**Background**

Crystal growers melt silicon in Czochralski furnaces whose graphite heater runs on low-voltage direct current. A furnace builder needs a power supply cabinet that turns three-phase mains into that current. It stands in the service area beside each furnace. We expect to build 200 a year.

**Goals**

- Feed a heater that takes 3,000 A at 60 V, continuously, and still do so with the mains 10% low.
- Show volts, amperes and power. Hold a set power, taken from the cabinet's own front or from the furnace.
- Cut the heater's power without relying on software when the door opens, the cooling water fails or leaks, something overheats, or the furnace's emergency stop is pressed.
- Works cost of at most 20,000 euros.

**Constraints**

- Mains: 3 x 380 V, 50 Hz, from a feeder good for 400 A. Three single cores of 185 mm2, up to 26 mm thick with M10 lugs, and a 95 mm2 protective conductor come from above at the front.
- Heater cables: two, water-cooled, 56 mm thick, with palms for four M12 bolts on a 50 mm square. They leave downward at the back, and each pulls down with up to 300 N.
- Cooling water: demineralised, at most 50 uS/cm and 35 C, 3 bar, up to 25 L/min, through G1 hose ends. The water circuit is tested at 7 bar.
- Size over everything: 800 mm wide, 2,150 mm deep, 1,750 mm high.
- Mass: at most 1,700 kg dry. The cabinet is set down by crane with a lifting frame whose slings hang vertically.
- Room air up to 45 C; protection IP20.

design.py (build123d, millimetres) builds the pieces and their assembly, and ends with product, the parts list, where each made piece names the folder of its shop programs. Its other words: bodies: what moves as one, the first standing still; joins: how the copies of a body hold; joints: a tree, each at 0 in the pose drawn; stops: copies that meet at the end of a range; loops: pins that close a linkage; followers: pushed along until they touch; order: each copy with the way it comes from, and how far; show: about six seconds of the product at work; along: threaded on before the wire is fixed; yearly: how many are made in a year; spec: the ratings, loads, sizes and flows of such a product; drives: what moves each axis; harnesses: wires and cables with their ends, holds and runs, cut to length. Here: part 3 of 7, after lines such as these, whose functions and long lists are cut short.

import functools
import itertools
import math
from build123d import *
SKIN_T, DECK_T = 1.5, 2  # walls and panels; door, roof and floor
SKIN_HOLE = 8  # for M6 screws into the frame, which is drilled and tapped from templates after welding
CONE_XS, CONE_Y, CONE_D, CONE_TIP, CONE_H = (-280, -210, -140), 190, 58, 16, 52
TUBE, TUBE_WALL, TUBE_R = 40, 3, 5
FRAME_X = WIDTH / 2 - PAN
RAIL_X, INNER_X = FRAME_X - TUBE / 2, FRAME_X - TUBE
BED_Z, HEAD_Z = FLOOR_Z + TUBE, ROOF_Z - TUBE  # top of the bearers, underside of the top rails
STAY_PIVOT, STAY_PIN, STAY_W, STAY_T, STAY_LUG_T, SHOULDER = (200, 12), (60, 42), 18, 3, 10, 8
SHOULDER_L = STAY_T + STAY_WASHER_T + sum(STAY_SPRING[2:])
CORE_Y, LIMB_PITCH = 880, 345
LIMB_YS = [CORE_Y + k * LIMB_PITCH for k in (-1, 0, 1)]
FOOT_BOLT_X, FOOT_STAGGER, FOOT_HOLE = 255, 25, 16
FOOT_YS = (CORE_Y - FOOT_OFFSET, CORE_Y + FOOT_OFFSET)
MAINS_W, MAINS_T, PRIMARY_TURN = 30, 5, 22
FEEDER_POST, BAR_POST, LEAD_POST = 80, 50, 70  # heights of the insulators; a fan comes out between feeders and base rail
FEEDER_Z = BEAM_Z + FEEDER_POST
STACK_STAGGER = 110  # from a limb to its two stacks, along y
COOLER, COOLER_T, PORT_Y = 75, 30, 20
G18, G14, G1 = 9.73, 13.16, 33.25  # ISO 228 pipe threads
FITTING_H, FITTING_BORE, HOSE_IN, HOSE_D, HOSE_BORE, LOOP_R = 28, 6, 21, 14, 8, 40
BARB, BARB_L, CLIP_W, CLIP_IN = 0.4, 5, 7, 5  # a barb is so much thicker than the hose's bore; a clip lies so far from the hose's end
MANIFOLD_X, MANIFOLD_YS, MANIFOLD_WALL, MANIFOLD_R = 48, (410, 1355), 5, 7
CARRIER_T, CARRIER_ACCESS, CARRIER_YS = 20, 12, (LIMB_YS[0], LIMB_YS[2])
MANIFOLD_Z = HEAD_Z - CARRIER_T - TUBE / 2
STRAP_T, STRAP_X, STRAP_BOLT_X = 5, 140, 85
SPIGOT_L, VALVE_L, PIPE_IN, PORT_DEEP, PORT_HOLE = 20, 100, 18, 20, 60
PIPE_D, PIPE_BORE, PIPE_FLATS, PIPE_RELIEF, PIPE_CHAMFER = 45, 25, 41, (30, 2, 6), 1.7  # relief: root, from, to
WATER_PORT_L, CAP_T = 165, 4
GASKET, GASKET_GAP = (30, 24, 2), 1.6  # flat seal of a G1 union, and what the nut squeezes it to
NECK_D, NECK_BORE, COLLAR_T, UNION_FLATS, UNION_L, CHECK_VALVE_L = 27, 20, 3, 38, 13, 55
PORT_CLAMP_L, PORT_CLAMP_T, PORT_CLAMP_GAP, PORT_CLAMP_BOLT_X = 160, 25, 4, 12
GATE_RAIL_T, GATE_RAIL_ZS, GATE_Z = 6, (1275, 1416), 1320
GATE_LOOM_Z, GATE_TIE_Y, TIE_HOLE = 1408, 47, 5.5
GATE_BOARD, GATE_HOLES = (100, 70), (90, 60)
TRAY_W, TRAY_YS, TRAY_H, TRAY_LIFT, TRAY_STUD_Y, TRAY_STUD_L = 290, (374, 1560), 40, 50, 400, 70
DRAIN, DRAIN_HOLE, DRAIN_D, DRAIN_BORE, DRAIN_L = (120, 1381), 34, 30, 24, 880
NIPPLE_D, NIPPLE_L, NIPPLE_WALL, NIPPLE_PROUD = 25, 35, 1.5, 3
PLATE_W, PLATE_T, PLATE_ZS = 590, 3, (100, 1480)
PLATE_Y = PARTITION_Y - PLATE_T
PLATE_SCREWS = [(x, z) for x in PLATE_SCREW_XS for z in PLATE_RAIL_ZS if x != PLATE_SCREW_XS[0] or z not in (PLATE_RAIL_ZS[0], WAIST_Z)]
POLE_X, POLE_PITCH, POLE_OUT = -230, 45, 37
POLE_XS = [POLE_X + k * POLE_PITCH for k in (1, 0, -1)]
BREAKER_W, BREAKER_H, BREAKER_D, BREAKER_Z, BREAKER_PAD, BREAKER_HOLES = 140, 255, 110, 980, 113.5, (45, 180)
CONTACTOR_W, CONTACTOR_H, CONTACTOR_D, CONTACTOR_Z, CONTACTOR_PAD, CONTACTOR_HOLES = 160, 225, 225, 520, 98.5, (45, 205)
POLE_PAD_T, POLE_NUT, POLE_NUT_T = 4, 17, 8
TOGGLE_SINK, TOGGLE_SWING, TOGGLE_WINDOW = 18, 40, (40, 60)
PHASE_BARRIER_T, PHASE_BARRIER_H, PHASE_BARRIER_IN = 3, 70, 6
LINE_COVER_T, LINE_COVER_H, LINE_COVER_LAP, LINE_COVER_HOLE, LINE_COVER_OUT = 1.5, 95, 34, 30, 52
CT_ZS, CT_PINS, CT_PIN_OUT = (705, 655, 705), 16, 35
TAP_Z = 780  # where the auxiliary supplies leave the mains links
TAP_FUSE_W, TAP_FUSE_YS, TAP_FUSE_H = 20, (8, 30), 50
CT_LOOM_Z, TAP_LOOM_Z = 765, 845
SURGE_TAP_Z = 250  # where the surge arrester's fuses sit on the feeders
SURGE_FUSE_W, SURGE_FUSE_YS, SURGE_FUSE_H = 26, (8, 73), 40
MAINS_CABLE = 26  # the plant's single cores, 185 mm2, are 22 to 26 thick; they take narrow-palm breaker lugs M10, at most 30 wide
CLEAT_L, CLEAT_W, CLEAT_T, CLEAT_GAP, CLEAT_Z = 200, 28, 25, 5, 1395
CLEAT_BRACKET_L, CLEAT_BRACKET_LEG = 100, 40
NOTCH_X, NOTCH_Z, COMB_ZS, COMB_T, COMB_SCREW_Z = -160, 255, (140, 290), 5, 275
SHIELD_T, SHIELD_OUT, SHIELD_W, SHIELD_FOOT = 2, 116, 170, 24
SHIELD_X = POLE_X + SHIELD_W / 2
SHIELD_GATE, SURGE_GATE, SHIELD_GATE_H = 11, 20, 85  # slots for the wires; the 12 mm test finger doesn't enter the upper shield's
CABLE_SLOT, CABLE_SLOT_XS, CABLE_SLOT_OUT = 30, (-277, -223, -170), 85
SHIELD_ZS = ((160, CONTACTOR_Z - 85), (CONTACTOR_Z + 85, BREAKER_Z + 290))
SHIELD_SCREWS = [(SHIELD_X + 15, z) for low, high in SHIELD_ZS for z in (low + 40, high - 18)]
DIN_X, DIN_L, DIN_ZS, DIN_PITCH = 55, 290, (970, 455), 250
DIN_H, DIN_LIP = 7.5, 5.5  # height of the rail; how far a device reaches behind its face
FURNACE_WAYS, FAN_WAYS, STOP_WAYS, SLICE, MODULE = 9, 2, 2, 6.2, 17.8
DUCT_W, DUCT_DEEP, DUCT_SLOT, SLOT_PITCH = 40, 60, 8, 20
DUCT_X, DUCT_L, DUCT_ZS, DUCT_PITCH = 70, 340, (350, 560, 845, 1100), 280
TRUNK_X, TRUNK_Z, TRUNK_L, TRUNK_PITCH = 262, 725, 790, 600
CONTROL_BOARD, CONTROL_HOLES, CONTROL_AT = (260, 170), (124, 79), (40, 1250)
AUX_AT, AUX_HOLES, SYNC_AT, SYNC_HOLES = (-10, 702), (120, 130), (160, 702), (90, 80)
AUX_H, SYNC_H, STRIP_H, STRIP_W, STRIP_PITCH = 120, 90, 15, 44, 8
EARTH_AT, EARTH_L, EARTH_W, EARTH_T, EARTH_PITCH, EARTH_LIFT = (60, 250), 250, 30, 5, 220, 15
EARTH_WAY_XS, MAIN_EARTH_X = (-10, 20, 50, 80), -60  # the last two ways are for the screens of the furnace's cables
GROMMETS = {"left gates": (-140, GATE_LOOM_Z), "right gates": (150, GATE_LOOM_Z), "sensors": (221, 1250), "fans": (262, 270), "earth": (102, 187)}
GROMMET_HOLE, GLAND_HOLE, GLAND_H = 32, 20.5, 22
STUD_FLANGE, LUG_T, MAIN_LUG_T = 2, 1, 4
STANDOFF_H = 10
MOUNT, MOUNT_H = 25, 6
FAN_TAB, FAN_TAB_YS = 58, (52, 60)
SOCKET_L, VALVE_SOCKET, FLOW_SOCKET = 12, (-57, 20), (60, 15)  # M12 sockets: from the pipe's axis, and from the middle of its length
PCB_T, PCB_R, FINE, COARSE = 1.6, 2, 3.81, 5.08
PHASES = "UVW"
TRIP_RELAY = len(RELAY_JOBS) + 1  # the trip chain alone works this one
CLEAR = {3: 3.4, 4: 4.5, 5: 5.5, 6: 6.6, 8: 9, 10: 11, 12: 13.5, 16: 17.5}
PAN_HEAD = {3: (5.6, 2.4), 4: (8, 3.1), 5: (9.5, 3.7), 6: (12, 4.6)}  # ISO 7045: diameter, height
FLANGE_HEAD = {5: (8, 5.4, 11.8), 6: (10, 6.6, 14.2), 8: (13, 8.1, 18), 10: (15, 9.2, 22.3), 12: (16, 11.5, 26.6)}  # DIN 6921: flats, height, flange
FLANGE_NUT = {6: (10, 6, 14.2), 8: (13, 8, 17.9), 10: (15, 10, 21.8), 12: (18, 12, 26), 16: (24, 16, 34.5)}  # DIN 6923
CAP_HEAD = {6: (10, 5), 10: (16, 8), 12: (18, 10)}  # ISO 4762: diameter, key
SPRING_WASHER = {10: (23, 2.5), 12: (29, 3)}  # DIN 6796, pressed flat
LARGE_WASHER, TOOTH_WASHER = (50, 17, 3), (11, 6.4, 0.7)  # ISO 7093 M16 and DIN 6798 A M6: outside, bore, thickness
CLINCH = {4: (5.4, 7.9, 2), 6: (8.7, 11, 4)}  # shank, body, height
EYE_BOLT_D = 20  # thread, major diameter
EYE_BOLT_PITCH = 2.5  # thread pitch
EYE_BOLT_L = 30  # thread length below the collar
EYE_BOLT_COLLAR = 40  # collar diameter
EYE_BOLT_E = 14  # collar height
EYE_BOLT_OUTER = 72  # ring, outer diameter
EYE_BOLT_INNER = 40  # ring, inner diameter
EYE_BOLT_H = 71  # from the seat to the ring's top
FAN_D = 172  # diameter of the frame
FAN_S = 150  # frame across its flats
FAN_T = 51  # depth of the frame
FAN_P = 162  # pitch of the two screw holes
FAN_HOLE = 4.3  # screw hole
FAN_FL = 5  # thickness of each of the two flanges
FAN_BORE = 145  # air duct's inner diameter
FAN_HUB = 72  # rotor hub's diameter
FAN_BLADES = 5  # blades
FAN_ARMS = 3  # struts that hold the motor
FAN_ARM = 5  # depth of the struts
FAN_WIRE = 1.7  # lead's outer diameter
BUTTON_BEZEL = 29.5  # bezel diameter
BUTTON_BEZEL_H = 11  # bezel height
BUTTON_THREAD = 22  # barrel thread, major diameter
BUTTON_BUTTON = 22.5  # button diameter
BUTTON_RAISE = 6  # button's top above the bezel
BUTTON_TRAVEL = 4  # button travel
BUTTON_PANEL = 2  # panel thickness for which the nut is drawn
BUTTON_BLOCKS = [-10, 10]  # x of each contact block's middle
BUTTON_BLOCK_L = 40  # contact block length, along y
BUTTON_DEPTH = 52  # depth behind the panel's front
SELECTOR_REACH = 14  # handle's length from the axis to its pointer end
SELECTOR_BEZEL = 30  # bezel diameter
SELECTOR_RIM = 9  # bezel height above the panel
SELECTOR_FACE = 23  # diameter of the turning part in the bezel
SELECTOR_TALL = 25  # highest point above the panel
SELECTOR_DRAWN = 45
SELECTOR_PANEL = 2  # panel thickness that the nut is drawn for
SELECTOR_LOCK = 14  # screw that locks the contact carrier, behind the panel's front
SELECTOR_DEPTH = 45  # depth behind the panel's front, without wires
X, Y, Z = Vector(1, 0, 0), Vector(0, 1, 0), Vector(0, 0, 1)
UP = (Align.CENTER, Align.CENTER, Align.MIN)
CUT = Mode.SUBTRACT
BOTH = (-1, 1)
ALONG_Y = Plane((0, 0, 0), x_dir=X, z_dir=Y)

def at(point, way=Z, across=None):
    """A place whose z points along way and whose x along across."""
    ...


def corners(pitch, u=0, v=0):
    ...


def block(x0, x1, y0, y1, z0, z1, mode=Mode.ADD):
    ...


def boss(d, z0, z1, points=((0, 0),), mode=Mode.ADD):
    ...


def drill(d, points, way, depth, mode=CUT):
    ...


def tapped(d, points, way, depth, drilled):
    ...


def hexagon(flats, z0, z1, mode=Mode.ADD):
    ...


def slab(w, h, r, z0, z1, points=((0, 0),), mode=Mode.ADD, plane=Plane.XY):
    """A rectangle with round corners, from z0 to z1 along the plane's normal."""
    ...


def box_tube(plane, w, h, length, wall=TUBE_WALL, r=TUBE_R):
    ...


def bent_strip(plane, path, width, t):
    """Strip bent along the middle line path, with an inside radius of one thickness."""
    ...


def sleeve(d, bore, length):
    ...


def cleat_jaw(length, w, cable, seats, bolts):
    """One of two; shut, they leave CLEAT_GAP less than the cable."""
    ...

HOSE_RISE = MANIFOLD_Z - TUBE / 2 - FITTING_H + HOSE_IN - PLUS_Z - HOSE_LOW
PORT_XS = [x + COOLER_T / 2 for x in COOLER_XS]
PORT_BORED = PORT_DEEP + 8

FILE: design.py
PORT_DROP = HEAD_Z - MANIFOLD_Z  # from the lifting beam to the ports' axes
MANIFOLD_PORT_YS = [y - s * (STACK_STAGGER - PORT_Y) for y in LIMB_YS for s in BOTH]


def hose_tail(bore, tip, way):
    """Three barbs behind the tip, for a hose of that bore."""
    with Locations(*[at(Vector(tip) - way * BARB_L * k, way) for k in (1, 2, 3)]):
        Cone((bore + BARB) / 2, bore / 2, BARB_L, align=UP)


def make_hose_fitting():
    """Stray current enters and leaves the water at this stainless tail, not at the copper."""
    with BuildPart() as fitting:
        hexagon(19, 0, 6)
        boss(HOSE_BORE, 6, FITTING_H - 3 * BARB_L)
        hose_tail(HOSE_BORE, Z * FITTING_H, Z)
        boss(G14, -7, 0)
        Hole(FITTING_BORE / 2)
    return fitting.part


def hose(path):
    """The path starts along z."""
    with BuildPart() as part:
        with BuildSketch():
            Circle(HOSE_D / 2)
            Circle(HOSE_BORE / 2, mode=CUT)
        sweep(path=path.line)
    return part.part


def coiled_hose(shift):
    """Rises to a manifold with one full turn, which makes its water column 400 long: 0.04 mA at 60 V in water of 50 uS/cm."""
    start, end = Vector(0, 0, HOSE_RISE / 2), Vector(shift, 0, HOSE_RISE / 2)
    far = (start + end) / 2 + Y * math.sqrt(4 * LOOP_R**2 - shift**2 / 4)
    with BuildLine() as path:
        Line((0, 0, 0), start)
        TangentArc(start, far, tangent=Z)
        TangentArc(far, end, tangent=-Z)
        Line(end, (shift, 0, HOSE_RISE))
    return hose(path)


def make_cathode_hose():
    return coiled_hose(-MANIFOLD_X - PORT_XS[0])


def make_anode_hose():
    return coiled_hose(MANIFOLD_X - PORT_XS[1])


def make_jumper_hose():
    """From block to block, in a loop as high as the manifolds allow."""
    flare = math.degrees(math.acos(0.5 + (PORT_XS[1] - PORT_XS[0]) / (4 * LOOP_R)))
    with BuildLine() as path:
        last = Line((0, 0, 0), (0, 0, HOSE_RISE / 2))
        for turn in (-flare, 90 + flare, 90 + flare, -flare):
            chord = (last % 1).rotate(Axis.Y, turn / 2) * 2 * LOOP_R * math.sin(math.radians(abs(turn) / 2))
            last = TangentArc(last @ 1, last @ 1 + chord, tangent=last % 1)
        Line(last @ 1, last @ 1 - Z * HOSE_RISE / 2)
    return hose(path)


def make_manifold():
    with BuildPart() as manifold:
        box_tube(ALONG_Y, TUBE, TUBE, MANIFOLD_YS[1] - MANIFOLD_YS[0], MANIFOLD_WALL, MANIFOLD_R)
        drill(G14, [(0, y - MANIFOLD_YS[0], -TUBE / 2) for y in MANIFOLD_PORT_YS], Z, MANIFOLD_WALL)
    return manifold.part


def make_manifold_cap():
    with BuildPart() as cap:
        slab(TUBE - 4, TUBE - 4, 5, 0, CAP_T)
    return cap.part


def pipe_end(length):
    """Hollow bar on z = 0, with an ISO 228 G1 male thread under its shoulder; a union's flat seal lies on its end face."""
    root, collar, start = PIPE_RELIEF
    with BuildPart() as part:
        boss(G1, -PIPE_IN, -start)
        chamfer(part.edges().sort_by(Axis.Z)[0], PIPE_CHAMFER)
        boss(root, -start, 0)
        boss(G1, -collar, 0)
        boss(PIPE_D, 0, length)
        Hole(PIPE_BORE / 2)
    return part.part


def make_manifold_spigot():
    return pipe_end(SPIGOT_L)


def make_water_port():
    """ISO 228 G1 female for the plant's hose."""
    with BuildPart() as port:
        add(pipe_end(WATER_PORT_L))
        tapped(G1, [(0, 0, WATER_PORT_L)], -Z, PORT_DEEP, PORT_BORED)
        for s in BOTH:  # spanner flats
            block(s * PIPE_FLATS / 2, s * PIPE_D, -PIPE_D, PIPE_D, WATER_PORT_L - PORT_DEEP, WATER_PORT_L, CUT)
    return port.part


def make_port_clamp():
    """One of two jaws; they keep the pull of the plant's hoses off valve and manifolds."""
    with BuildPart() as jaw:
        slab(PORT_CLAMP_L, PORT_DROP - PORT_CLAMP_GAP / 2, 3, 0, PORT_CLAMP_T, [(0, PORT_DROP / 2 + PORT_CLAMP_GAP / 4)])
        boss(PIPE_D, 0, PORT_CLAMP_T, [(s * MANIFOLD_X, 0) for s in BOTH], CUT)
        drill(CLEAR[6], [(s * PORT_CLAMP_BOLT_X, 0, PORT_CLAMP_T / 2) for s in BOTH], Y, PORT_DROP)
    return jaw.part


def inline_body():
    """Each neck ends in a collar for a union nut, so the unit is aimed at will and lifts out between its pipes."""
    block(-26, 26, -26, 26, 22, VALVE_L - 22)
    boss(NECK_D, 0, VALVE_L)
    for z in (0, VALVE_L - COLLAR_T):
        boss(GASKET[0], z, z + COLLAR_T)


def make_union_nut():
    """ISO 228 G1; the collar's face is z = 0."""
    with BuildPart() as nut:
        hexagon(UNION_FLATS, -2 * COLLAR_T, UNION_L)
        Hole(NECK_D / 2 + 0.2)
        boss(G1, -COLLAR_T, UNION_L, mode=CUT)
    return nut.part


def make_check_valve():
    """Keeps the plant's return line from feeding a leak; ISO 228 G1 at both ends. It is drawn open."""
    with BuildPart() as valve:
        hexagon(44, 0, CHECK_VALVE_L)
        boss(G1, -PIPE_IN, 0)
        Hole(NECK_BORE / 2)
        boss(G1, CHECK_VALVE_L - PORT_DEEP, CHECK_VALVE_L, mode=CUT)
    return valve.part


def round_socket(x, foot):
    """IEC 61076-2-101, M12 A-coded."""
    mouth = VALVE_L / 2 + foot + SOCKET_L
    boss(12, VALVE_L / 2, mouth, [(x, 0)])
    boss(8.4, mouth - 9, mouth, [(x, 0)], CUT)


def make_water_valve():
    with BuildPart() as valve:
        inline_body()
        drill(16, [(0, 0, VALVE_L / 2)], -X, 85, Mode.ADD)
        block(-78, -36, -18, 18, VALVE_L / 2 - VALVE_SOCKET[1], VALVE_L / 2 + VALVE_SOCKET[1])  # coil
        round_socket(*VALVE_SOCKET)
        boss(NECK_BORE, 0, VALVE_L, mode=CUT)
    return valve.part


def make_flow_switch():
    with BuildPart() as switch:
        inline_body()
        drill(30, [(0, 0, VALVE_L / 2)], X, 75, Mode.ADD)  # head with the reed contact
        round_socket(*FLOW_SOCKET)
        boss(NECK_BORE, 0, VALVE_L, mode=CUT)
    return switch.part


def make_manifold_carrier():
    with BuildPart() as carrier:
        box_tube(Plane.YZ.offset(2 - FRAME_X), TUBE, CARRIER_T, 2 * FRAME_X - 4)
        boss(CLEAR[6], 0, CARRIER_T, [(s * RAIL_X, 0) for s in BOTH], CUT)
        boss(CARRIER_ACCESS, -CARRIER_T, 0, [(s * RAIL_X, 0) for s in BOTH], CUT)  # the screws' heads bear on the upper wall
        boss(6, -CARRIER_T, 0, [(s * STRAP_BOLT_X, 0) for s in BOTH], CUT)
    return carrier.part


STRAP_Z = MANIFOLD_Z - TUBE / 2
GATE_SCREW_ZS = (GATE_Z - 25, GATE_Z + 25)
STRAP_PATH = [(s * (STRAP_X - STRAP_T / 2), z) for s in BOTH for z in (GATE_RAIL_ZS[0] - STRAP_Z, -STRAP_T / 2)[::-s]]


def make_manifold_strap():
    """Clamps both manifolds under a carrier; its legs hold the gate rails."""
    with BuildPart() as strap:
        bent_strip(Plane.XZ, STRAP_PATH, TUBE, STRAP_T)
        boss(CLEAR[6], -STRAP_T, 0, [(s * STRAP_BOLT_X, 0) for s in BOTH], CUT)
        drill(5, [(STRAP_X, 0, z - STRAP_Z) for z in GATE_SCREW_ZS], -X, 2 * STRAP_X)
    return strap.part


def make_gate_rail():
    """x runs back from the middle limb, y up."""
    boards = [k * LIMB_PITCH - STACK_STAGGER for k in (-1, 0, 1)]
    with BuildPart() as rail:
        block(boards[0] - GATE_BOARD[0] / 2 - 5, LIMB_PITCH + TUBE / 2, *(z - GATE_Z for z in GATE_RAIL_ZS), 0, GATE_RAIL_T)
        ties = [u + s * GATE_TIE_Y for u in boards for s in BOTH] + [u + LIMB_PITCH / 2 for u in boards[:2]]
        boss(TIE_HOLE, 0, GATE_RAIL_T, [(u, GATE_LOOM_Z - GATE_Z - TIE_HOLE) for u in ties], CUT)
        boss(3, 0, GATE_RAIL_T, [point for u in boards for point in corners(GATE_HOLES, u)], CUT)
        boss(CLEAR[5], 0, GATE_RAIL_T, [(y - CORE_Y, z - GATE_Z) for y in CARRIER_YS for z in GATE_SCREW_ZS], CUT)
    return rail.part


CONTROL_POSTS = [(i * CONTROL_HOLES[0], k * CONTROL_HOLES[1]) for i in (-1, 0, 1) for k in (-1, 0, 1)]


def bare_board(size, holes):
    with BuildPart() as board:
        slab(*size, PCB_R, 0, PCB_T)
        boss(3.2, 0, PCB_T, holes, CUT)
    return board.part


def make_gate_board():
    """Pulse transformer, gate diodes and RC snubber of one thyristor."""
    return bare_board(GATE_BOARD, corners(GATE_HOLES))


def make_control_board():
    """Measures volts and amperes, regulates the power, fires six gates, and carries the trip chain, which its controller only reads."""
    return bare_board(CONTROL_BOARD, CONTROL_POSTS)


def make_drip_tray():
    """Lies under every water joint in the cabinet. It holds 13 l; the circuit between the shut valves holds 3."""
    side, mid = (TRAY_W - SKIN_T) / 2, SKIN_T / 2
    with BuildPart() as tray:
        bent_strip(Plane.XZ.offset(-sum(TRAY_YS) / 2), [(-side, TRAY_H), (-side, mid), (side, mid), (side, TRAY_H)], TRAY_YS[1] - TRAY_YS[0], SKIN_T)
        boss(NIPPLE_D + 0.1, 0, SKIN_T, [DRAIN], CUT)
    return tray.part


def make_tray_end():
    with BuildPart() as end:
        slab(TRAY_W, TRAY_H, 2 * SKIN_T, 0, SKIN_T)
    return end.part


def make_drain_nipple():
    """Stands a little above the tray's floor, so that a leak wets the sensor before it drains away."""
    return sleeve(NIPPLE_D, NIPPLE_D - 2 * NIPPLE_WALL, NIPPLE_L)


def make_drain_elbow():
    """Its flange lies under the floor on z = 0; the lower tail takes the plant's drain hose from the back."""
    shank, tip, drop = 16, 48, 30
    with BuildPart() as elbow:
        boss(44, -4, 0)
        boss(G1, 0, shank)
        boss(DRAIN_BORE, shank, tip - 3 * BARB_L)
        hose_tail(DRAIN_BORE, Z * tip, Z)
        slab(30, 30, 2, -drop - 15, -4)
        drill(DRAIN_BORE, [(0, 0, -drop)], Y, tip - 3 * BARB_L, Mode.ADD)
        hose_tail(DRAIN_BORE, (0, tip, -drop), Y)
        boss(NECK_BORE + 1, -drop - 12, tip, mode=CUT)
        drill(NECK_BORE, [(0, 0, -drop)], Y, tip)
    return elbow.part


def hose_clip(d):
    """Ear clamp, drawn shut."""
    with BuildPart() as clip:
        boss(d + 0.8, 0, CLIP_W)
        block(0, d / 2 + 3, -3, 3, 0, CLIP_W)
        Hole(d / 2 - 0.2)
    return clip.part


def make_leak_sensor():
    with BuildPart() as sensor:
        slab(30, 50, 4, 0, 14)
        block(-8, 8, -25, 25, 0, 1, CUT)
    return sensor.part


# ======== Switchgear bay. Pieces lie on z = 0 as on the mounting plate, with y up.

BREAKER_SCREWS = corners(BREAKER_HOLES, POLE_X, BREAKER_Z)
CONTACTOR_SCREWS = corners(CONTACTOR_HOLES, POLE_X, CONTACTOR_Z)
AUX_SCREWS = corners(AUX_HOLES, *AUX_AT) + corners(SYNC_HOLES, *SYNC_AT)
DIN_SCREWS = [(DIN_X + s * DIN_PITCH / 2, z) for z in DIN_ZS for s in BOTH]
DUCT_SCREWS = [(DUCT_X + s * DUCT_PITCH / 2, z) for z in DUCT_ZS for s in BOTH] + [(TRUNK_X, TRUNK_Z + s * TRUNK_PITCH / 2) for s in BOTH]
COMB_SCREWS = [(POLE_X + s * POLE_PITCH / 2, COMB_SCREW_Z) for s in BOTH]
EARTH_BOLTS = [(EARTH_AT[0] + s * EARTH_PITCH / 2, EARTH_AT[1]) for s in BOTH]
BOARD_POSTS = [(CONTROL_AT[0] + u, CONTROL_AT[1] + v) for u, v in CONTROL_POSTS]
LINK_ZS = (CONTACTOR_Z + CONTACTOR_PAD, BREAKER_Z - BREAKER_PAD)
CLEAT_BOLT_XS = [s * (CONE_XS[1] - CONE_XS[0]) / 2 for s in BOTH]
CLEAT_SCREWS = [(CONE_XS[1] + u, CLEAT_Z - CLEAT_BRACKET_LEG) for u in CLEAT_BOLT_XS]
SEAT = 8  # under the fixing screws of breaker and contactor
LINE_COVER_SCREWS = [(s * POLE_PITCH / 2, BREAKER_H / 2 - 20) for s in BOTH]


def make_mounting_plate():
    half = PLATE_W / 2
    with BuildPart() as plate:
        block(-half, half, *PLATE_ZS, -PLATE_T, 0)
        block(-half, NOTCH_X, PLATE_ZS[0], NOTCH_Z, -PLATE_T, 0, CUT)
        for d, points in (
            (3, BOARD_POSTS),
            (4, DIN_SCREWS + DUCT_SCREWS),
            (5, BREAKER_SCREWS + CONTACTOR_SCREWS + AUX_SCREWS + COMB_SCREWS + SHIELD_SCREWS),
            (6, EARTH_BOLTS + CLEAT_SCREWS),
            (SKIN_HOLE, PLATE_SCREWS),
            (GROMMET_HOLE, GROMMETS.values()),
        ):
            boss(d, -PLATE_T, 0, points, CUT)
    return plate.part


def pole_pads(reach):
    return [(x - POLE_X, s * reach) for x in POLE_XS for s in BOTH]


def pole_pockets(reach, deep):
    seat = POLE_OUT - POLE_PAD_T
    with Locations(*[(x, y, seat) for x, y in pole_pads(reach)]):
        Box(MAINS_W + 1.5, 28, deep, align=UP, mode=CUT)
        Box(POLE_NUT + 0.4, POLE_NUT + 0.4, 2 * POLE_NUT_T, mode=CUT)
    boss(CLEAR[10], seat - 20, seat, pole_pads(reach), CUT)


def make_pole_pad():
    with BuildPart() as pad:
        block(-MAINS_W / 2, MAINS_W / 2, -14, 14, -POLE_PAD_T, 0)
        Hole(CLEAR[10] / 2)
    return pad.part


def make_pole_nut():
    """Steel square nut, captive under a pad."""
    with BuildPart() as nut:
        Box(POLE_NUT, POLE_NUT, POLE_NUT_T, align=UP)
        Hole(5)
    return nut.part

def make_breaker():
    with BuildPart() as case:
        Box(BREAKER_W, BREAKER_H, BREAKER_D, align=UP)
        pole_pockets(BREAKER_PAD, BREAKER_D)
        boss(CLEAR[5], 0, SEAT, corners(BREAKER_HOLES), CUT)
        boss(10.5, SEAT, BREAKER_D, corners(BREAKER_HOLES), CUT)
        block(-11.1, 11.1, -16, 16, BREAKER_D - TOGGLE_SINK, BREAKER_D, CUT)
        drill(20.2, [(-11.1, 0, BREAKER_D - TOGGLE_SINK)], X, 22.2)
        slab(BREAKER_W - 20, 36, 3, BREAKER_D - 3, BREAKER_D, [(0, -58)], CUT)  # trip unit and its dials
        boss(11, BREAKER_D - 3, BREAKER_D - 0.5, [(30 * k, -58) for k in (-1, 0, 1)])
        boss(6, BREAKER_D - 2, BREAKER_D, [(40, -20)], CUT)  # test button
        boss(3, BREAKER_D - 6, BREAKER_D, LINE_COVER_SCREWS, CUT)
        with Locations(*[(s * POLE_PITCH / 2, BREAKER_H / 2) for s in BOTH]):
            Box(PHASE_BARRIER_T, 2 * PHASE_BARRIER_IN, BREAKER_D, align=UP, mode=CUT)
    return case.part


def make_phase_barrier():
    """Stands between the lugs of the plant's cables."""
    with BuildPart() as barrier:
        block(-PHASE_BARRIER_T / 2, PHASE_BARRIER_T / 2, -PHASE_BARRIER_IN, PHASE_BARRIER_H, 0, BREAKER_D)
        fillet(barrier.edges().filter_by(Axis.X).group_by(Axis.Y)[-1], 8)
    return barrier.part


def make_line_comb():
    """Rear half of the line cover, plugged on the breaker; the plant's cables are laid into its seats."""
    t, half = LINE_COVER_T, BREAKER_W / 2 - LINE_COVER_T - 0.3
    top = BREAKER_H / 2 + LINE_COVER_H - t - 0.3
    with BuildPart() as comb:
        block(-half, half, BREAKER_H / 2, top, 0, LINE_COVER_OUT)
        block(t - half, half - t, BREAKER_H / 2, top - t, 0, LINE_COVER_OUT, CUT)
        drill(LINE_COVER_HOLE, [(x - POLE_X, top, LINE_COVER_OUT) for x in POLE_XS], -Y, t)
    return comb.part


def make_line_cover():
    """Shuts in the plant's lugs, which stay live with the breaker off; it stays on when the shield is taken off for a tap fuse."""
    t, half, foot = LINE_COVER_T, BREAKER_W / 2, BREAKER_H / 2
    top = foot + LINE_COVER_H
    with BuildPart() as cover:
        block(-half, half, foot, top, 0, BREAKER_D)
        block(t - half, half - t, foot, top - t, 0, BREAKER_D, CUT)
        block(-half, half, foot - LINE_COVER_LAP, top, BREAKER_D, BREAKER_D + t)
        with BuildSketch(Plane.XZ.offset(-top)):
            with Locations(*[(x - POLE_X, 0) for x in POLE_XS]):
                SlotCenterToCenter(2 * LINE_COVER_OUT, LINE_COVER_HOLE, rotation=90)
        extrude(amount=t, mode=CUT)
        boss(CLEAR[3], BREAKER_D, BREAKER_D + t, LINE_COVER_SCREWS, CUT)
    return cover.part


def make_breaker_toggle():
    with BuildPart() as toggle:
        drill(20, [(-11, 0, 0)], X, 22, Mode.ADD)
        slab(22, 12, 2, 0, TOGGLE_SINK + 24)
    return toggle.part


CONTACTOR_SIDE = CONTACTOR_W / 2 + 12
CONTACTOR_PINS = {pin: (CONTACTOR_SIDE, *point) for pin, point in zip(("A1", "A2", "13", "14", "23", "24"), itertools.product((22, 33, 44), (38, 46)))}


def make_contactor():
    """Sized for the transformer's inrush of 5.5 kA peak, 11 times the rated peak."""
    with BuildPart() as case:
        Box(CONTACTOR_W, CONTACTOR_H, SHIELD_OUT - 6, align=UP)
        slab(CONTACTOR_W - 6, CONTACTOR_H - 65, 6, 0, CONTACTOR_D)
        chamfer(case.edges().group_by(Axis.Z)[-1], 4)
        with Locations(*[(x, y, CONTACTOR_D - 14 - 9 * k) for x, y in pole_pads((CONTACTOR_H - 65) / 2) for k in range(5)]):
            Box(MAINS_W, 8, 4, mode=CUT)  # vents of the arc chutes
        slab(24, 16, 2, CONTACTOR_D - 6, CONTACTOR_D, mode=CUT)  # window of the armature's flag
        pole_pockets(CONTACTOR_PAD, CONTACTOR_D)
        boss(CLEAR[5], 0, SEAT, corners(CONTACTOR_HOLES), CUT)
        boss(10.5, SEAT, CONTACTOR_D, corners(CONTACTOR_HOLES), CUT)
        block(CONTACTOR_W / 2, CONTACTOR_SIDE, -50, 50, 30, 100)  # coil terminals and two auxiliary contacts
        drill(4, CONTACTOR_PINS.values(), -X, 8)
    return case.part


CT_TERMINALS = {f"S{k}": (s * CT_PINS / 2, 15, CT_PIN_OUT) for k, s in enumerate(BOTH, 1)}


def make_current_transformer():
    """Its screw clamps it on the bar, which lies on z = 0 and runs along y."""
    with BuildPart() as case:
        block(-25, 25, -15, 15, -25, 45)
        block(-15.25, 15.25, -15, 15, 0, 10.5, CUT)
        boss(6, MAINS_T, 11)
        drill(4, CT_TERMINALS.values(), -Y, 8)
    return case.part


TAP_FUSE_PIN = (0, TAP_FUSE_YS[1], CT_PIN_OUT - MAINS_T)
SURGE_OUT = SHIELD_GATE_H - 20  # the arrester's leads, from the plate
SURGE_FUSE_PIN = (0, SURGE_FUSE_YS[1], SURGE_OUT - POLE_OUT - MAINS_T)


def bar_fuse(w, ys, high, pin, entry):
    """Its tongue is screwed on a bar, so that no wire lies ahead of the fuse."""
    block(-6, 6, -6, ys[0], 0, LUG_T)
    boss(CLEAR[5], 0, LUG_T, mode=CUT)
    block(-w / 2, w / 2, *ys, 0, high)
    drill(entry, [pin], -Y, 8)


def make_tap_fuse():
    with BuildPart() as holder:
        bar_fuse(TAP_FUSE_W, TAP_FUSE_YS, TAP_FUSE_H, TAP_FUSE_PIN, 4)
        boss(TAP_FUSE_W - 3, TAP_FUSE_H, TAP_FUSE_H + 10, [(0, sum(TAP_FUSE_YS) / 2)])  # screw cap
    return holder.part


def make_surge_fuse():
    low, high = SURGE_FUSE_YS
    with BuildPart() as holder:
        bar_fuse(SURGE_FUSE_W, SURGE_FUSE_YS, SURGE_FUSE_H, SURGE_FUSE_PIN, 8)
        slab(SURGE_FUSE_W - 6, high - low - 6, 2, SURGE_FUSE_H, SURGE_FUSE_H + 10, [(0, (low + high) / 2)])  # pull-out carrier
    return holder.part


def make_mains_link():
    span = LINK_ZS[1] - LINK_ZS[0]
    with BuildPart() as link:
        block(-MAINS_W / 2, MAINS_W / 2, -13, span + 13, 0, MAINS_T)
        boss(CLEAR[10], 0, MAINS_T, [(0, 0), (0, span)], CUT)
        boss(5, 0, MAINS_T, [(0, TAP_Z - LINK_ZS[0])], CUT)
    return link.part


FEEDER_Y, FEEDER_RISE = PLATE_Y - POLE_OUT - MAINS_T / 2, CONTACTOR_Z - CONTACTOR_PAD - FEEDER_Z


def feeder_path(pole):
    return [(0, FEEDER_RISE + 13), (0, MAINS_T / 2), (LIMB_YS[pole] + MAINS_W / 2 - FEEDER_Y, MAINS_T / 2)]


def feeder(pole):
    """From the contactor down, and back along the floor to one primary."""
    with BuildPart() as bar:
        bent_strip(Plane.YZ, feeder_path(pole), MAINS_W, MAINS_T)
        drill(CLEAR[10], [(0, -MAINS_T / 2, FEEDER_RISE)], Y, MAINS_T)
        drill(5, [(0, -MAINS_T / 2, SURGE_TAP_Z - FEEDER_Z)], Y, MAINS_T)
        boss(CLEAR[10], 0, MAINS_T, [(0, LIMB_YS[pole] - FEEDER_Y)], CUT)
        for y in FOOT_YS[:pole]:
            boss(CLEAR[8], 0, MAINS_T, [(0, y - FOOT_STAGGER - FEEDER_Y)], CUT)
    return bar.part


def make_short_feeder():
    return feeder(0)


def make_middle_feeder():
    return feeder(1)


def make_long_feeder():
    return feeder(2)


def make_feeder_comb():
    with BuildPart() as comb:
        slab(BREAKER_W + 2, COMB_ZS[1] - COMB_ZS[0], 3, 0, COMB_T, [(0, sum(COMB_ZS) / 2 - FEEDER_Z)])
        slab(MAINS_W + 4, MAINS_T + 3, 3, 0, COMB_T, [(x - POLE_X, MAINS_T / 2) for x in POLE_XS], CUT)
        boss(CLEAR[5], 0, COMB_T, [(x - POLE_X, z - FEEDER_Z) for x, z in COMB_SCREWS], CUT)
    return comb.part


SHIELD_PATH = [(SHIELD_FOOT, SHIELD_T / 2), (0, SHIELD_T / 2), (0, SHIELD_OUT), (-SHIELD_W, SHIELD_OUT), (-SHIELD_W, SHIELD_T)]


def shield(span, gate, levels):
    (low, high), mid = span, sum(span) / 2
    bent_strip(Plane.XZ, SHIELD_PATH, high - low, SHIELD_T)
    boss(CLEAR[5], 0, SHIELD_T, [(x - SHIELD_X, z - mid) for x, z in SHIELD_SCREWS if low < z < high], CUT)
    for z in levels:
        block(-SHIELD_T, SHIELD_FOOT, z - mid - gate / 2, z - mid + gate / 2, 0, SHIELD_GATE_H, CUT)


def make_lower_shield():
    with BuildPart() as part:
        shield(SHIELD_ZS[0], SURGE_GATE, DUCT_ZS[:1])
    return part.part


def make_upper_shield():
    """Shut at both sides and on top, where the slots for the plant's cables are further from their lugs than a finger reaches."""
    low, high = SHIELD_ZS[1]
    top = (high - low) / 2 + 2 * SHIELD_T
    with BuildPart() as part:
        shield(SHIELD_ZS[1], SHIELD_GATE, (CT_LOOM_Z, TAP_LOOM_Z))
        bent_strip(Plane.YZ.offset(-SHIELD_W / 2), [(0, SHIELD_OUT), (top, SHIELD_OUT), (top, SHIELD_T)], SHIELD_W - 4 * SHIELD_T, SHIELD_T)
        with BuildSketch(Plane.XZ.offset(-top)):
            with Locations(*[(x - SHIELD_X, 0) for x in CABLE_SLOT_XS]):
                SlotCenterToCenter(2 * CABLE_SLOT_OUT, CABLE_SLOT, rotation=90)
        extrude(amount=SHIELD_T / 2, both=True, mode=CUT)
        slab(*TOGGLE_WINDOW, 5, SHIELD_OUT - SHIELD_T, SHIELD_OUT + SHIELD_T, [(POLE_X - SHIELD_X, BREAKER_Z - (low + high) / 2)], CUT)
    return part.part


CLEAT_OUT = PLATE_Y - CONE_Y - CLEAT_W  # from the plate to the back of the cleat


def make_cleat_bracket():
    """Holds the cleat under the roof cones; its web lies on y = 0."""
    mid, leg = PLATE_T / 2, CLEAT_BRACKET_LEG
    with BuildPart() as bracket:
        bent_strip(Plane.YZ, [(-leg, mid), (0, mid), (0, CLEAT_OUT - mid), (leg, CLEAT_OUT - mid)], CLEAT_BRACKET_L, PLATE_T)
        boss(CLEAR[6], 0, PLATE_T, [(u, -leg / 2) for u in CLEAT_BOLT_XS], CUT)
        boss(CLEAR[8], CLEAT_OUT - PLATE_T, CLEAT_OUT, [(u, leg / 2) for u in CLEAT_BOLT_XS], CUT)
    return bracket.part


def make_cable_cleat():
    return cleat_jaw(CLEAT_L, CLEAT_W, MAINS_CABLE, [x - CONE_XS[1] for x in CONE_XS], CLEAT_BOLT_XS)


def make_earth_bar():
    with BuildPart() as bar:
        Box(EARTH_L, EARTH_W, EARTH_T, align=UP)
        boss(CLEAR[6], 0, EARTH_T, [(s * EARTH_PITCH / 2, 0) for s in BOTH], CUT)
        boss(6, 0, EARTH_T, [(x, 0) for x in EARTH_WAY_XS], CUT)
        boss(10, 0, EARTH_T, [(MAIN_EARTH_X, 0)], CUT)
    return bar.part


def make_din_rail():
    """EN 60715, 35 x 7.5."""
    half = DIN_L / 2
    with BuildPart() as rail:
        block(-half, half, -13.5, 13.5, 0, DIN_H)
        block(-half, half, -17.5, 17.5, DIN_H - 1, DIN_H)
        block(-half, half, -12.5, 12.5, 1, DIN_H, CUT)
        boss(CLEAR[4], 0, 1, [(s * DIN_PITCH / 2, 0) for s in BOTH], CUT)
    return rail.part


RAIL_DEVICES = {  # width, height, depth, height of the front, depth of the shoulders
    "End stop": (9, 45, 30, 30, 22),
    **dict.fromkeys(("Control breaker", "Auxiliary breaker"), (2 * MODULE, 85, 68, 45, 44)),
    "Sync breaker": (3 * MODULE, 85, 68, 45, 44),
    "Power supply": (40, 125, 113, 110, 100),
    "Surge arrester": (4 * MODULE, 90, 66, 45, 44),
    **dict.fromkeys(("Relay", "Hold relay"), (SLICE, 90, 76, 60, 50)),
    **dict.fromkeys(("Terminal", "Earth terminal"), (SLICE, 48, 42, 33, 31)),
}
RAIL_CLAMPS = {  # wire entries above and below: across, and out from the back
    **dict.fromkeys(("Control breaker", "Auxiliary breaker"), [{str(2 * k + low): ((k - 0.5) * MODULE, 22) for k in range(2)} for low in (1, 2)]),
    "Sync breaker": [{str(2 * k + low): ((k - 1) * MODULE, 22) for k in range(3)} for low in (1, 2)],
    "Power supply": [{pin: (7.5 * k, 80) for k, pin in enumerate(pins, -1)} for pins in (("P", "M1", "M2"), ("PE", "N", "L"))],
    "Surge arrester": [{}, {pin: ((k - 1.5) * MODULE, 22) for k, pin in enumerate((*PHASES, "PE"))}],
    **dict.fromkeys(("Relay", "Hold relay"), [{"A2": (0, 22), "A1": (0, 34)}, {"11": (0, 22), "14": (0, 34)}]),
    **dict.fromkeys(("Terminal", "Earth terminal"), [{"1": (0, 22)}] * 2),
}
RAIL_ROWS = (
    ["End stop", "Sync breaker", "Control breaker", "Auxiliary breaker", "Power supply", *["Relay"] * TRIP_RELAY, "Hold relay", "End stop"],
    ["End stop", "Surge arrester", *["Terminal"] * FURNACE_WAYS, *["Earth terminal"] * (FAN_WAYS + 1), *["Terminal"] * (2 * FAN_WAYS + STOP_WAYS), "End stop"],
)
FIRST_NEUTRAL, FIRST_FAN, FIRST_STOP = (FURNACE_WAYS + 1 + k * FAN_WAYS for k in range(3))  # numbers of the 230 V terminals


def rail_device(kind):
    """Its lips snap over the flanges of the rail."""
    w, h, deep, nose, shoulder = RAIL_DEVICES[kind]
    front, modules = DIN_LIP + deep, round(w / MODULE)
    poles = [(k - (modules - 1) / 2) * MODULE for k in range(modules)]
    entry = 7 if w == modules * MODULE else 4
    with BuildPart() as case:
        Box(w, h, DIN_LIP + shoulder, align=UP)
        Box(w, nose, DIN_LIP + deep, align=UP)
        block(-w, w, -16.8, 16.8, 0, DIN_LIP, CUT)
        block(-w, w, -17.6, 17.6, DIN_LIP - 1.2, DIN_LIP, CUT)
        for s, clamps in zip(BOTH[::-1], RAIL_CLAMPS.get(kind, ())):
            for u, out in clamps.values():
                with Locations((u, s * h / 2, out)):
                    Box(entry, 16, entry + 1, mode=CUT)
                boss(entry, DIN_LIP + shoulder - 3, DIN_LIP + shoulder, [(u, s * (h / 2 - entry))], CUT)
        if kind == "Terminal":
            boss(3, front - 15, front, mode=CUT)
        elif kind.endswith("breaker"):  # levers under one tie bar, switched on
            slab(12, 18, 1, front - 3, front, [(u, -8) for u in poles], CUT)
            slab(8, 6, 1, front - 3, front + 6, [(u, -3) for u in poles])
            slab(w - 4, 7, 2, front + 5, front + 10, [(0, -2)])
        elif kind == "Surge arrester":  # plug-in cartridges with their flags
            for u in poles[1:]:
                block(u - MODULE / 2 - 0.3, u - MODULE / 2 + 0.3, -nose, nose, DIN_LIP + shoulder, front, CUT)
            slab(10, 5, 1, front - 1, front, [(u, 12) for u in poles[:-1]], CUT)
        elif kind == "Power supply":  # vents, lamp and trimmer
            with Locations(*[(0, s * h / 2, 18 + 8 * k) for s in BOTH for k in range(7)]):
                Box(w - 10, 6, 4, mode=CUT)
            boss(3, front, front + 1, [(-8, 35)])
            boss(5, front - 3, front, [(8, 35)], CUT)
    return case.part


def make_terminal_bridge():
    with BuildPart() as bridge:
        Box(2 * SLICE - 1, 4, 4, align=UP)
        boss(3, -14, 0, [(s * SLICE / 2, 0) for s in BOTH])
    return bridge.part


def wiring_duct(length, pitch, branches=()):
    """Its fingers are broken out at each branch."""
    with BuildPart() as duct:
        Box(length, DUCT_W, DUCT_DEEP, align=UP)
        block(-length, length, 2 - DUCT_W / 2, DUCT_W / 2 - 2, 2, DUCT_DEEP, CUT)
        with Locations((0, 0, 12)):
            with GridLocations(SLOT_PITCH, 1, length // SLOT_PITCH, 1):
                Box(DUCT_SLOT, DUCT_W, DUCT_DEEP, align=UP, mode=CUT)
        for u in branches:
            block(u - DUCT_W / 2 - DUCT_SLOT, u + DUCT_W / 2 + DUCT_SLOT, 0, DUCT_W, 12, DUCT_DEEP, CUT)
        boss(CLEAR[4], 0, 2, [(s * pitch / 2, 0) for s in BOTH], CUT)
    return duct.part


def duct_lid(length):
    with BuildPart() as lid:
        block(-length / 2, length / 2, -DUCT_W / 2 - 1.2, DUCT_W / 2 + 1.2, -6, 1.5)
        block(-length, length, -DUCT_W / 2, DUCT_W / 2, -6, 0, CUT)
    return lid.part


def strip_pins(high, *sides):
    """Primary above, secondary below."""
    return [{pin: ((k - (len(pins) - 1) / 2) * STRIP_PITCH, s * STRIP_W / 2, high + STRIP_H / 2) for k, pin in enumerate(pins)} for s, pins in zip(BOTH[::-1], sides)]


AUX_PINS, SYNC_PINS = strip_pins(AUX_H, "UV", ("L", "N1", "N2")), strip_pins(SYNC_H, PHASES, PHASES + "N")


def small_transformer(holes, high, coils, pins, fuses=0):
    w, h = holes[0] + 20, holes[1] + 20
    with BuildPart() as unit:
        slab(w, h, 4, 0, 2)
        block(-w / 2, w / 2, -h / 4, h / 4, 2, high)
        slab(0.8 * w / coils - 4, h - 40, 6, 0.2 * high, 0.8 * high, [((k - (coils - 1) / 2) * w / coils, 0) for k in range(coils)])
        slab(5 * STRIP_PITCH, STRIP_W, 1, high, high + STRIP_H)
        for k in range(fuses):
            slab(8, 28, 1, high, high + 10, [(w / 2 - 8 - 10 * k, 0)])
        for s, side in zip(BOTH, pins):
            drill(4, side.values(), Y * s, 8)
        boss(CLEAR[5], 0, 2, corners(holes), CUT)
    return unit.part


def grommet(hole, bore, t):
    """Pushed in from one side; its lip has a lead-in."""
    with BuildPart() as part:
        boss(hole + hole // 8, -t - 3, -t)
        chamfer(part.edges().sort_by(Axis.Z)[0], 1.5)
        boss(hole, -t, 0)
        boss(hole + round(hole / 6), 0, 3)
        Hole(bore / 2)
    return part.part


def make_cable_gland():
    with BuildPart() as gland:
        boss(20, -8, GLAND_H)
        fillet(gland.edges().sort_by(Axis.Z)[-1], 4)
        hexagon(24, 0, 4)
        hexagon(22, 7, GLAND_H - 5)
        Hole(3)
    return gland.part


def make_tie_mount():
    """The bundle lies along x; the tie passes under it."""
    with BuildPart() as mount:
        slab(MOUNT, MOUNT, 2, 0, 2)
        slab(12, 8, 1, 2, MOUNT_H)
        block(-3, 3, -4, 4, 2, MOUNT_H - 1.5, CUT)
    return mount.part


# ======== Fasteners and insulators


def pan_screw(d, length):
    head, high = PAN_HEAD[d]
    with BuildPart() as screw:
        boss(head, 0, high)
        fillet(screw.edges().sort_by(Axis.Z)[-1], 0.55 * high)
        boss(d, -length, 0)
        with Locations((0, 0, high)):
            Box(d, d / 5, high, mode=CUT)
            Box(d / 5, d, high, mode=CUT)
    return screw.part


def cap_screw(d, length):
    head, key = CAP_HEAD[d]
    with BuildPart() as screw:
        boss(head, 0, d)
        boss(d, -length, 0)
        hexagon(key, 0.45 * d, d, CUT)
    return screw.part


def flange_bolt(d, length):
    flats, high, flange = FLANGE_HEAD[d]
    with BuildPart() as bolt:
        boss(flange, 0, d / 5)
        hexagon(flats, 0, high)
        boss(d, -length, 0)
    return bolt.part


def flange_nut(d):
    flats, high, flange = FLANGE_NUT[d]
    with BuildPart() as nut:
        boss(flange, 0, d / 5)
        hexagon(flats, 0, high)
        Hole(d / 2)
    return nut.part


def plain_nut(d, flats, high):
    with BuildPart() as nut:
        hexagon(flats, 0, high)
        Hole(d / 2)
    return nut.part


def lap_nut(d):
    """Its conical spring washer is captive, and drawn pressed flat."""
    (flats, high, _), (washer, t) = FLANGE_NUT[d], SPRING_WASHER[d]
    with BuildPart() as nut:
        boss(washer, 0, t)
        hexagon(flats, t, t + high)
        Hole(d / 2)
    return nut.part


def make_tooth_washer():
    """Its teeth cut through the powder coat, and earth the panel by its screw."""
    d, bore, t = TOOTH_WASHER
    with BuildPart() as washer:
        with BuildSketch():
            Circle(d / 2)
            Circle(bore / 2, mode=CUT)
            with PolarLocations(d / 2, 12):
                Rectangle(2.4, 0.6, mode=CUT)
        extrude(amount=t)
    return washer.part


def clinch_nut(d):
    shank, body, high = CLINCH[d]
    with BuildPart() as nut:
        boss(body, 0, high)
        boss(shank, -0.9, 0)
        Hole(d / 2)
    return nut.part


def rod(d, z0, z1):
    with BuildPart() as part:
        boss(d, z0, z1)
        chamfer(part.edges().filter_by(GeomType.CIRCLE), min(0.6, d / 10))
    return part.part


def weld_stud(d, length, flange, high):
    with BuildPart() as stud:
        boss(flange, 0, high)
        boss(d, 0, length)
    return stud.part


def make_standoff():
    with BuildPart() as standoff:
        hexagon(5.5, 0, STANDOFF_H)
        boss(3, -6, 0)
        boss(3, STANDOFF_H - 6, STANDOFF_H, mode=CUT)
    return standoff.part


def make_shoulder_screw():
    with BuildPart() as screw:
        boss(6, -9, 0)
        boss(SHOULDER, 0, SHOULDER_L)
        boss(13, SHOULDER_L, SHOULDER_L + 3.1)
        block(-7, 7, -0.8, 0.8, SHOULDER_L + 1.6, SHOULDER_L + 3.1, CUT)
    return screw.part


INSULATORS = {FEEDER_POST: (40, 8, 14), BAR_POST: (50, 10, 17.5), LEAD_POST: (50, 10, 17.5)}  # diameter, thread, its depth


def insulator(high):
    d, thread, deep = INSULATORS[high]
    with BuildPart() as post:
        boss(0.8 * d, 0, high)
        with BuildSketch(Plane.XY.offset(0.3 * high)):
            RegularPolygon(d / 2, 8)
        extrude(amount=0.4 * high)
        for z in (0, high - deep):
            boss(thread, z, z + deep, mode=CUT)
    return post.part


# ======== Catalogue units


def make_eye_bolt():
    wire = (EYE_BOLT_OUTER - EYE_BOLT_INNER) / 2
    middle = EYE_BOLT_H - EYE_BOLT_OUTER / 2
    with BuildPart() as bolt:
        Cylinder(EYE_BOLT_D / 2, EYE_BOLT_L, align=(Align.CENTER, Align.CENTER, Align.MAX))
        chamfer(bolt.faces().sort_by(Axis.Z)[0].edges(), EYE_BOLT_PITCH * 0.6)
        # the collar rises as a cone into the ring
        Cylinder(EYE_BOLT_COLLAR / 2, 0.45 * EYE_BOLT_E, align=UP)
        with Locations((0, 0, 0.45 * EYE_BOLT_E)):
            Cone(0.49 * EYE_BOLT_COLLAR, 0.28 * wire, 0.55 * EYE_BOLT_E, align=UP)
        with Locations(Location((0, 0, middle), (90, 0, 0))):
            Torus(EYE_BOLT_OUTER / 2 - wire / 2, wire / 2)
    return bolt.part


def make_fan_frame():
    with BuildPart() as frame:
        with BuildSketch(Plane.XY, Plane.XY.offset(FAN_T - FAN_FL)):
            Circle(FAN_D / 2)
            Rectangle(FAN_S, FAN_D + 1, mode=Mode.INTERSECT)
        extrude(amount=FAN_FL)
        block(FAN_TAB - 14, FAN_TAB, FAN_TAB_YS[0] - 4, FAN_TAB_YS[1] + 4, FAN_FL, FAN_T - FAN_FL)
        for y in FAN_TAB_YS:  # tabs 2.8 x 0.5
            block(FAN_TAB, FAN_TAB + 8, y - 0.25, y + 0.25, FAN_T / 2 - 1.4, FAN_T / 2 + 1.4)
        with Locations((0, 0, FAN_T / 2)):
            Cylinder(FAN_S / 2 - 0.2, FAN_T)
            Cylinder(FAN_BORE / 2, FAN_T, mode=CUT)
        with Locations((0, 0, FAN_ARM / 2)):
            Cylinder(FAN_HUB / 2, FAN_ARM)  # motor's base
        reach = (FAN_BORE + 1 - FAN_HUB) / 2 + 1
        for k in range(FAN_ARMS):
            with Locations(Location((0, 0, 0), (0, 0, 360 / FAN_ARMS * k - 90)) * Location((FAN_HUB / 2 - 1 + reach / 2, 0, FAN_ARM / 2))):
                Box(reach, 2 * FAN_WIRE + 1.4, FAN_ARM)
        with Locations(*[(0, s * FAN_P / 2, FAN_T / 2) for s in BOTH]):
            Cylinder(FAN_HOLE / 2, FAN_T, mode=CUT)
    return frame.part


def make_fan_rotor():
    low, high = FAN_ARM + 0.4, FAN_T - 0.5
    tall, tip = high - low - 0.8, FAN_BORE / 2 - 0.012 * FAN_S - 0.1
    with BuildPart() as blade:
        for r, lean in ((FAN_HUB / 2 - 0.6, 48), (tip + 2, 28)):
            c, s = math.cos(math.radians(lean)), math.sin(math.radians(lean))
            half = tall / s / 2 * 0.94
            with BuildSketch(Plane((r, 0, (low + high) / 2), (0, c, s), (1, 0, 0))):
                with BuildLine():
                    ThreePointArc((-half, 0), (0, half * 0.14 + 0.5 + FAN_S / 150), (half, 0))
                    ThreePointArc((half, 0), (0, half * 0.14), (-half, 0))
                make_face()
        loft()
        with Locations((0, 0, (low + high) / 2)):
            Cylinder(tip, high - low, mode=Mode.INTERSECT)
    with BuildPart() as rotor:
        with Locations((0, 0, (low + high) / 2)):
            Cylinder(FAN_HUB / 2, high - low)
        fillet(rotor.edges().group_by(Axis.Z)[-1], FAN_HUB * 0.04)
        for k in range(FAN_BLADES):
            add(blade.part.rotate(Axis.Z, 360 / FAN_BLADES * k))
    return rotor.part


def make_button_barrel():
    with BuildPart() as barrel:
        with Locations((0, 0, BUTTON_BEZEL_H / 2)):
            Cylinder(BUTTON_BEZEL / 2, BUTTON_BEZEL_H)
        chamfer(barrel.edges().sort_by(Axis.Z)[-1], 2.2)
        with Locations((0, 0, -9)):
            Cylinder(BUTTON_THREAD / 2, 18)
        with Locations((0, 0, 1)):
            Cylinder(BUTTON_BUTTON / 2 + 0.15, 20, align=UP, mode=CUT)
        with Locations((0, BUTTON_THREAD / 2, -0.8)):
            Box(3, 2.4, 1.6)  # key for the notch in the panel
    return barrel.part


def make_button_cap():
    with BuildPart() as button:
        with Locations((0, 0, 1.2 + BUTTON_TRAVEL)):
            Cylinder(BUTTON_BUTTON / 2, BUTTON_BEZEL_H + BUTTON_RAISE - 1.2 - BUTTON_TRAVEL, align=UP)
        fillet(button.edges().sort_by(Axis.Z)[-1], 0.8)
    return button.part


def make_button_nut():
    with BuildPart() as nut:
        with BuildSketch(Plane.XY.offset(-BUTTON_PANEL)):
            Circle(14)
            with PolarLocations(14, 12):
                Circle(1, mode=CUT)  # grips for the ring spanner
            Circle(BUTTON_THREAD / 2 + 0.05, mode=CUT)
        extrude(amount=-5)
    return nut.part


def make_button_contacts():
    with BuildPart() as blocks:
        with BuildSketch(Plane.XY.offset(-14)):
            RectangleRounded(30, BUTTON_BLOCK_L, 2)  # collar that clips on the barrel
        extrude(amount=-10)
        with Locations((0, 0, -14)):
            Cylinder(BUTTON_THREAD / 2 + 0.05, 8, mode=CUT)
        with Locations(*[(x, 0, -12 - BUTTON_DEPTH / 2) for x in BUTTON_BLOCKS]):
            Box(9.6, BUTTON_BLOCK_L - 2, BUTTON_DEPTH - 24)
        with Locations(*[(x, s * (BUTTON_BLOCK_L / 2 - 6), -BUTTON_DEPTH) for x in BUTTON_BLOCKS for s in (-1, 1)]):
            Cylinder(3.3, 8, mode=CUT)  # terminal screws
        with Locations(*[(x, s * (BUTTON_BLOCK_L / 2 - 6), -BUTTON_DEPTH + 3) for x in BUTTON_BLOCKS for s in (-1, 1)]):
            Cylinder(2.8, 2.4)
            Box(6, 0.8, 1.2, align=(Align.CENTER, Align.CENTER, Align.MAX), mode=CUT)
    return blocks.part


def make_selector_head():
    with BuildPart() as head:
        with Locations((0, 0, SELECTOR_RIM / 2)):
            Cylinder(SELECTOR_BEZEL / 2, SELECTOR_RIM)
        chamfer(head.edges().group_by(Axis.Z)[-1], 1.5)
        with Locations((0, 0, -8)):
            Cylinder(11, 16)  # M22 barrel through the panel
        with Locations((0, 11.5, -0.4 * SELECTOR_PANEL)):
            Box(3, 2.4, 0.8 * SELECTOR_PANEL)  # lug that sits in the hole's notch
        with Locations((0, 0, SELECTOR_RIM / 2 + 1)):
            Cylinder(SELECTOR_FACE / 2 + 0.15, SELECTOR_RIM - 2, mode=CUT)  # pocket for the turning part
        with Locations((0, 0, -9)):
            Cylinder(8, 14, mode=CUT)
    return head.part


def make_selector_nut():
    with BuildPart() as nut:
        with Locations((0, 0, -SELECTOR_PANEL - 2.5)):
            Cylinder(14.3, 5)
            Cylinder(11, 5, mode=CUT)
            with PolarLocations(14.6, 12):
                Cylinder(1.2, 5, mode=CUT)  # grips for the ring spanner
    return nut.part


def make_selector_knob():
    with BuildPart() as handle:
        with Locations((0, 0, SELECTOR_RIM / 2 + 1.25)):
            Cylinder(SELECTOR_FACE / 2, SELECTOR_RIM - 1.5)
        with BuildSketch(Plane.XY.offset(SELECTOR_RIM + 0.3)):
            with Locations((0, (SELECTOR_REACH - 13) / 2)):
                RectangleRounded(8, SELECTOR_REACH + 13, 3.5)
        extrude(amount=SELECTOR_TALL - SELECTOR_RIM - 0.3, taper=3)
        fillet(handle.edges().group_by(Axis.Z)[-1], 0.8)
        with Locations((0, SELECTOR_REACH / 2 + 1, SELECTOR_TALL)):
            Box(1.6, SELECTOR_REACH - 5, 1, mode=CUT)  # white pointer line
    return handle.part.rotate(Axis.Z, SELECTOR_DRAWN)


def make_selector_contacts():
    deep = SELECTOR_DEPTH - 20
    with BuildPart() as contacts:
        with Locations((0, 0, -16)):
            Box(30, 34, 8)  # carrier, clamped on the barrel
        with Locations((0, 0, -14)):
            Cylinder(11.05, 5, mode=CUT)
        drill(3, [(0, 0, -SELECTOR_LOCK)], X, 15)
        with Locations((0, 0, -20 - deep / 2)):
            Box(9.8, 40, deep)  # contact block
        with Locations((0, 0, -SELECTOR_DEPTH)):
            with GridLocations(20, 30, 1, 2):
                Cylinder(3.3, 8, mode=CUT)
        with Locations((0, 0, -SELECTOR_DEPTH + 3)):
            with GridLocations(20, 30, 1, 2):
                Cylinder(2.9, 2)  # terminal screws
                with Locations((0, 0, -1)):
                    Box(5, 0.8, 1.2, mode=CUT)
        with Locations((0, 0, -SELECTOR_DEPTH + 8)):
            with GridLocations(20, 40, 1, 2):
                Box(5, 8, 4, mode=CUT)  # wire entries
    return contacts.part
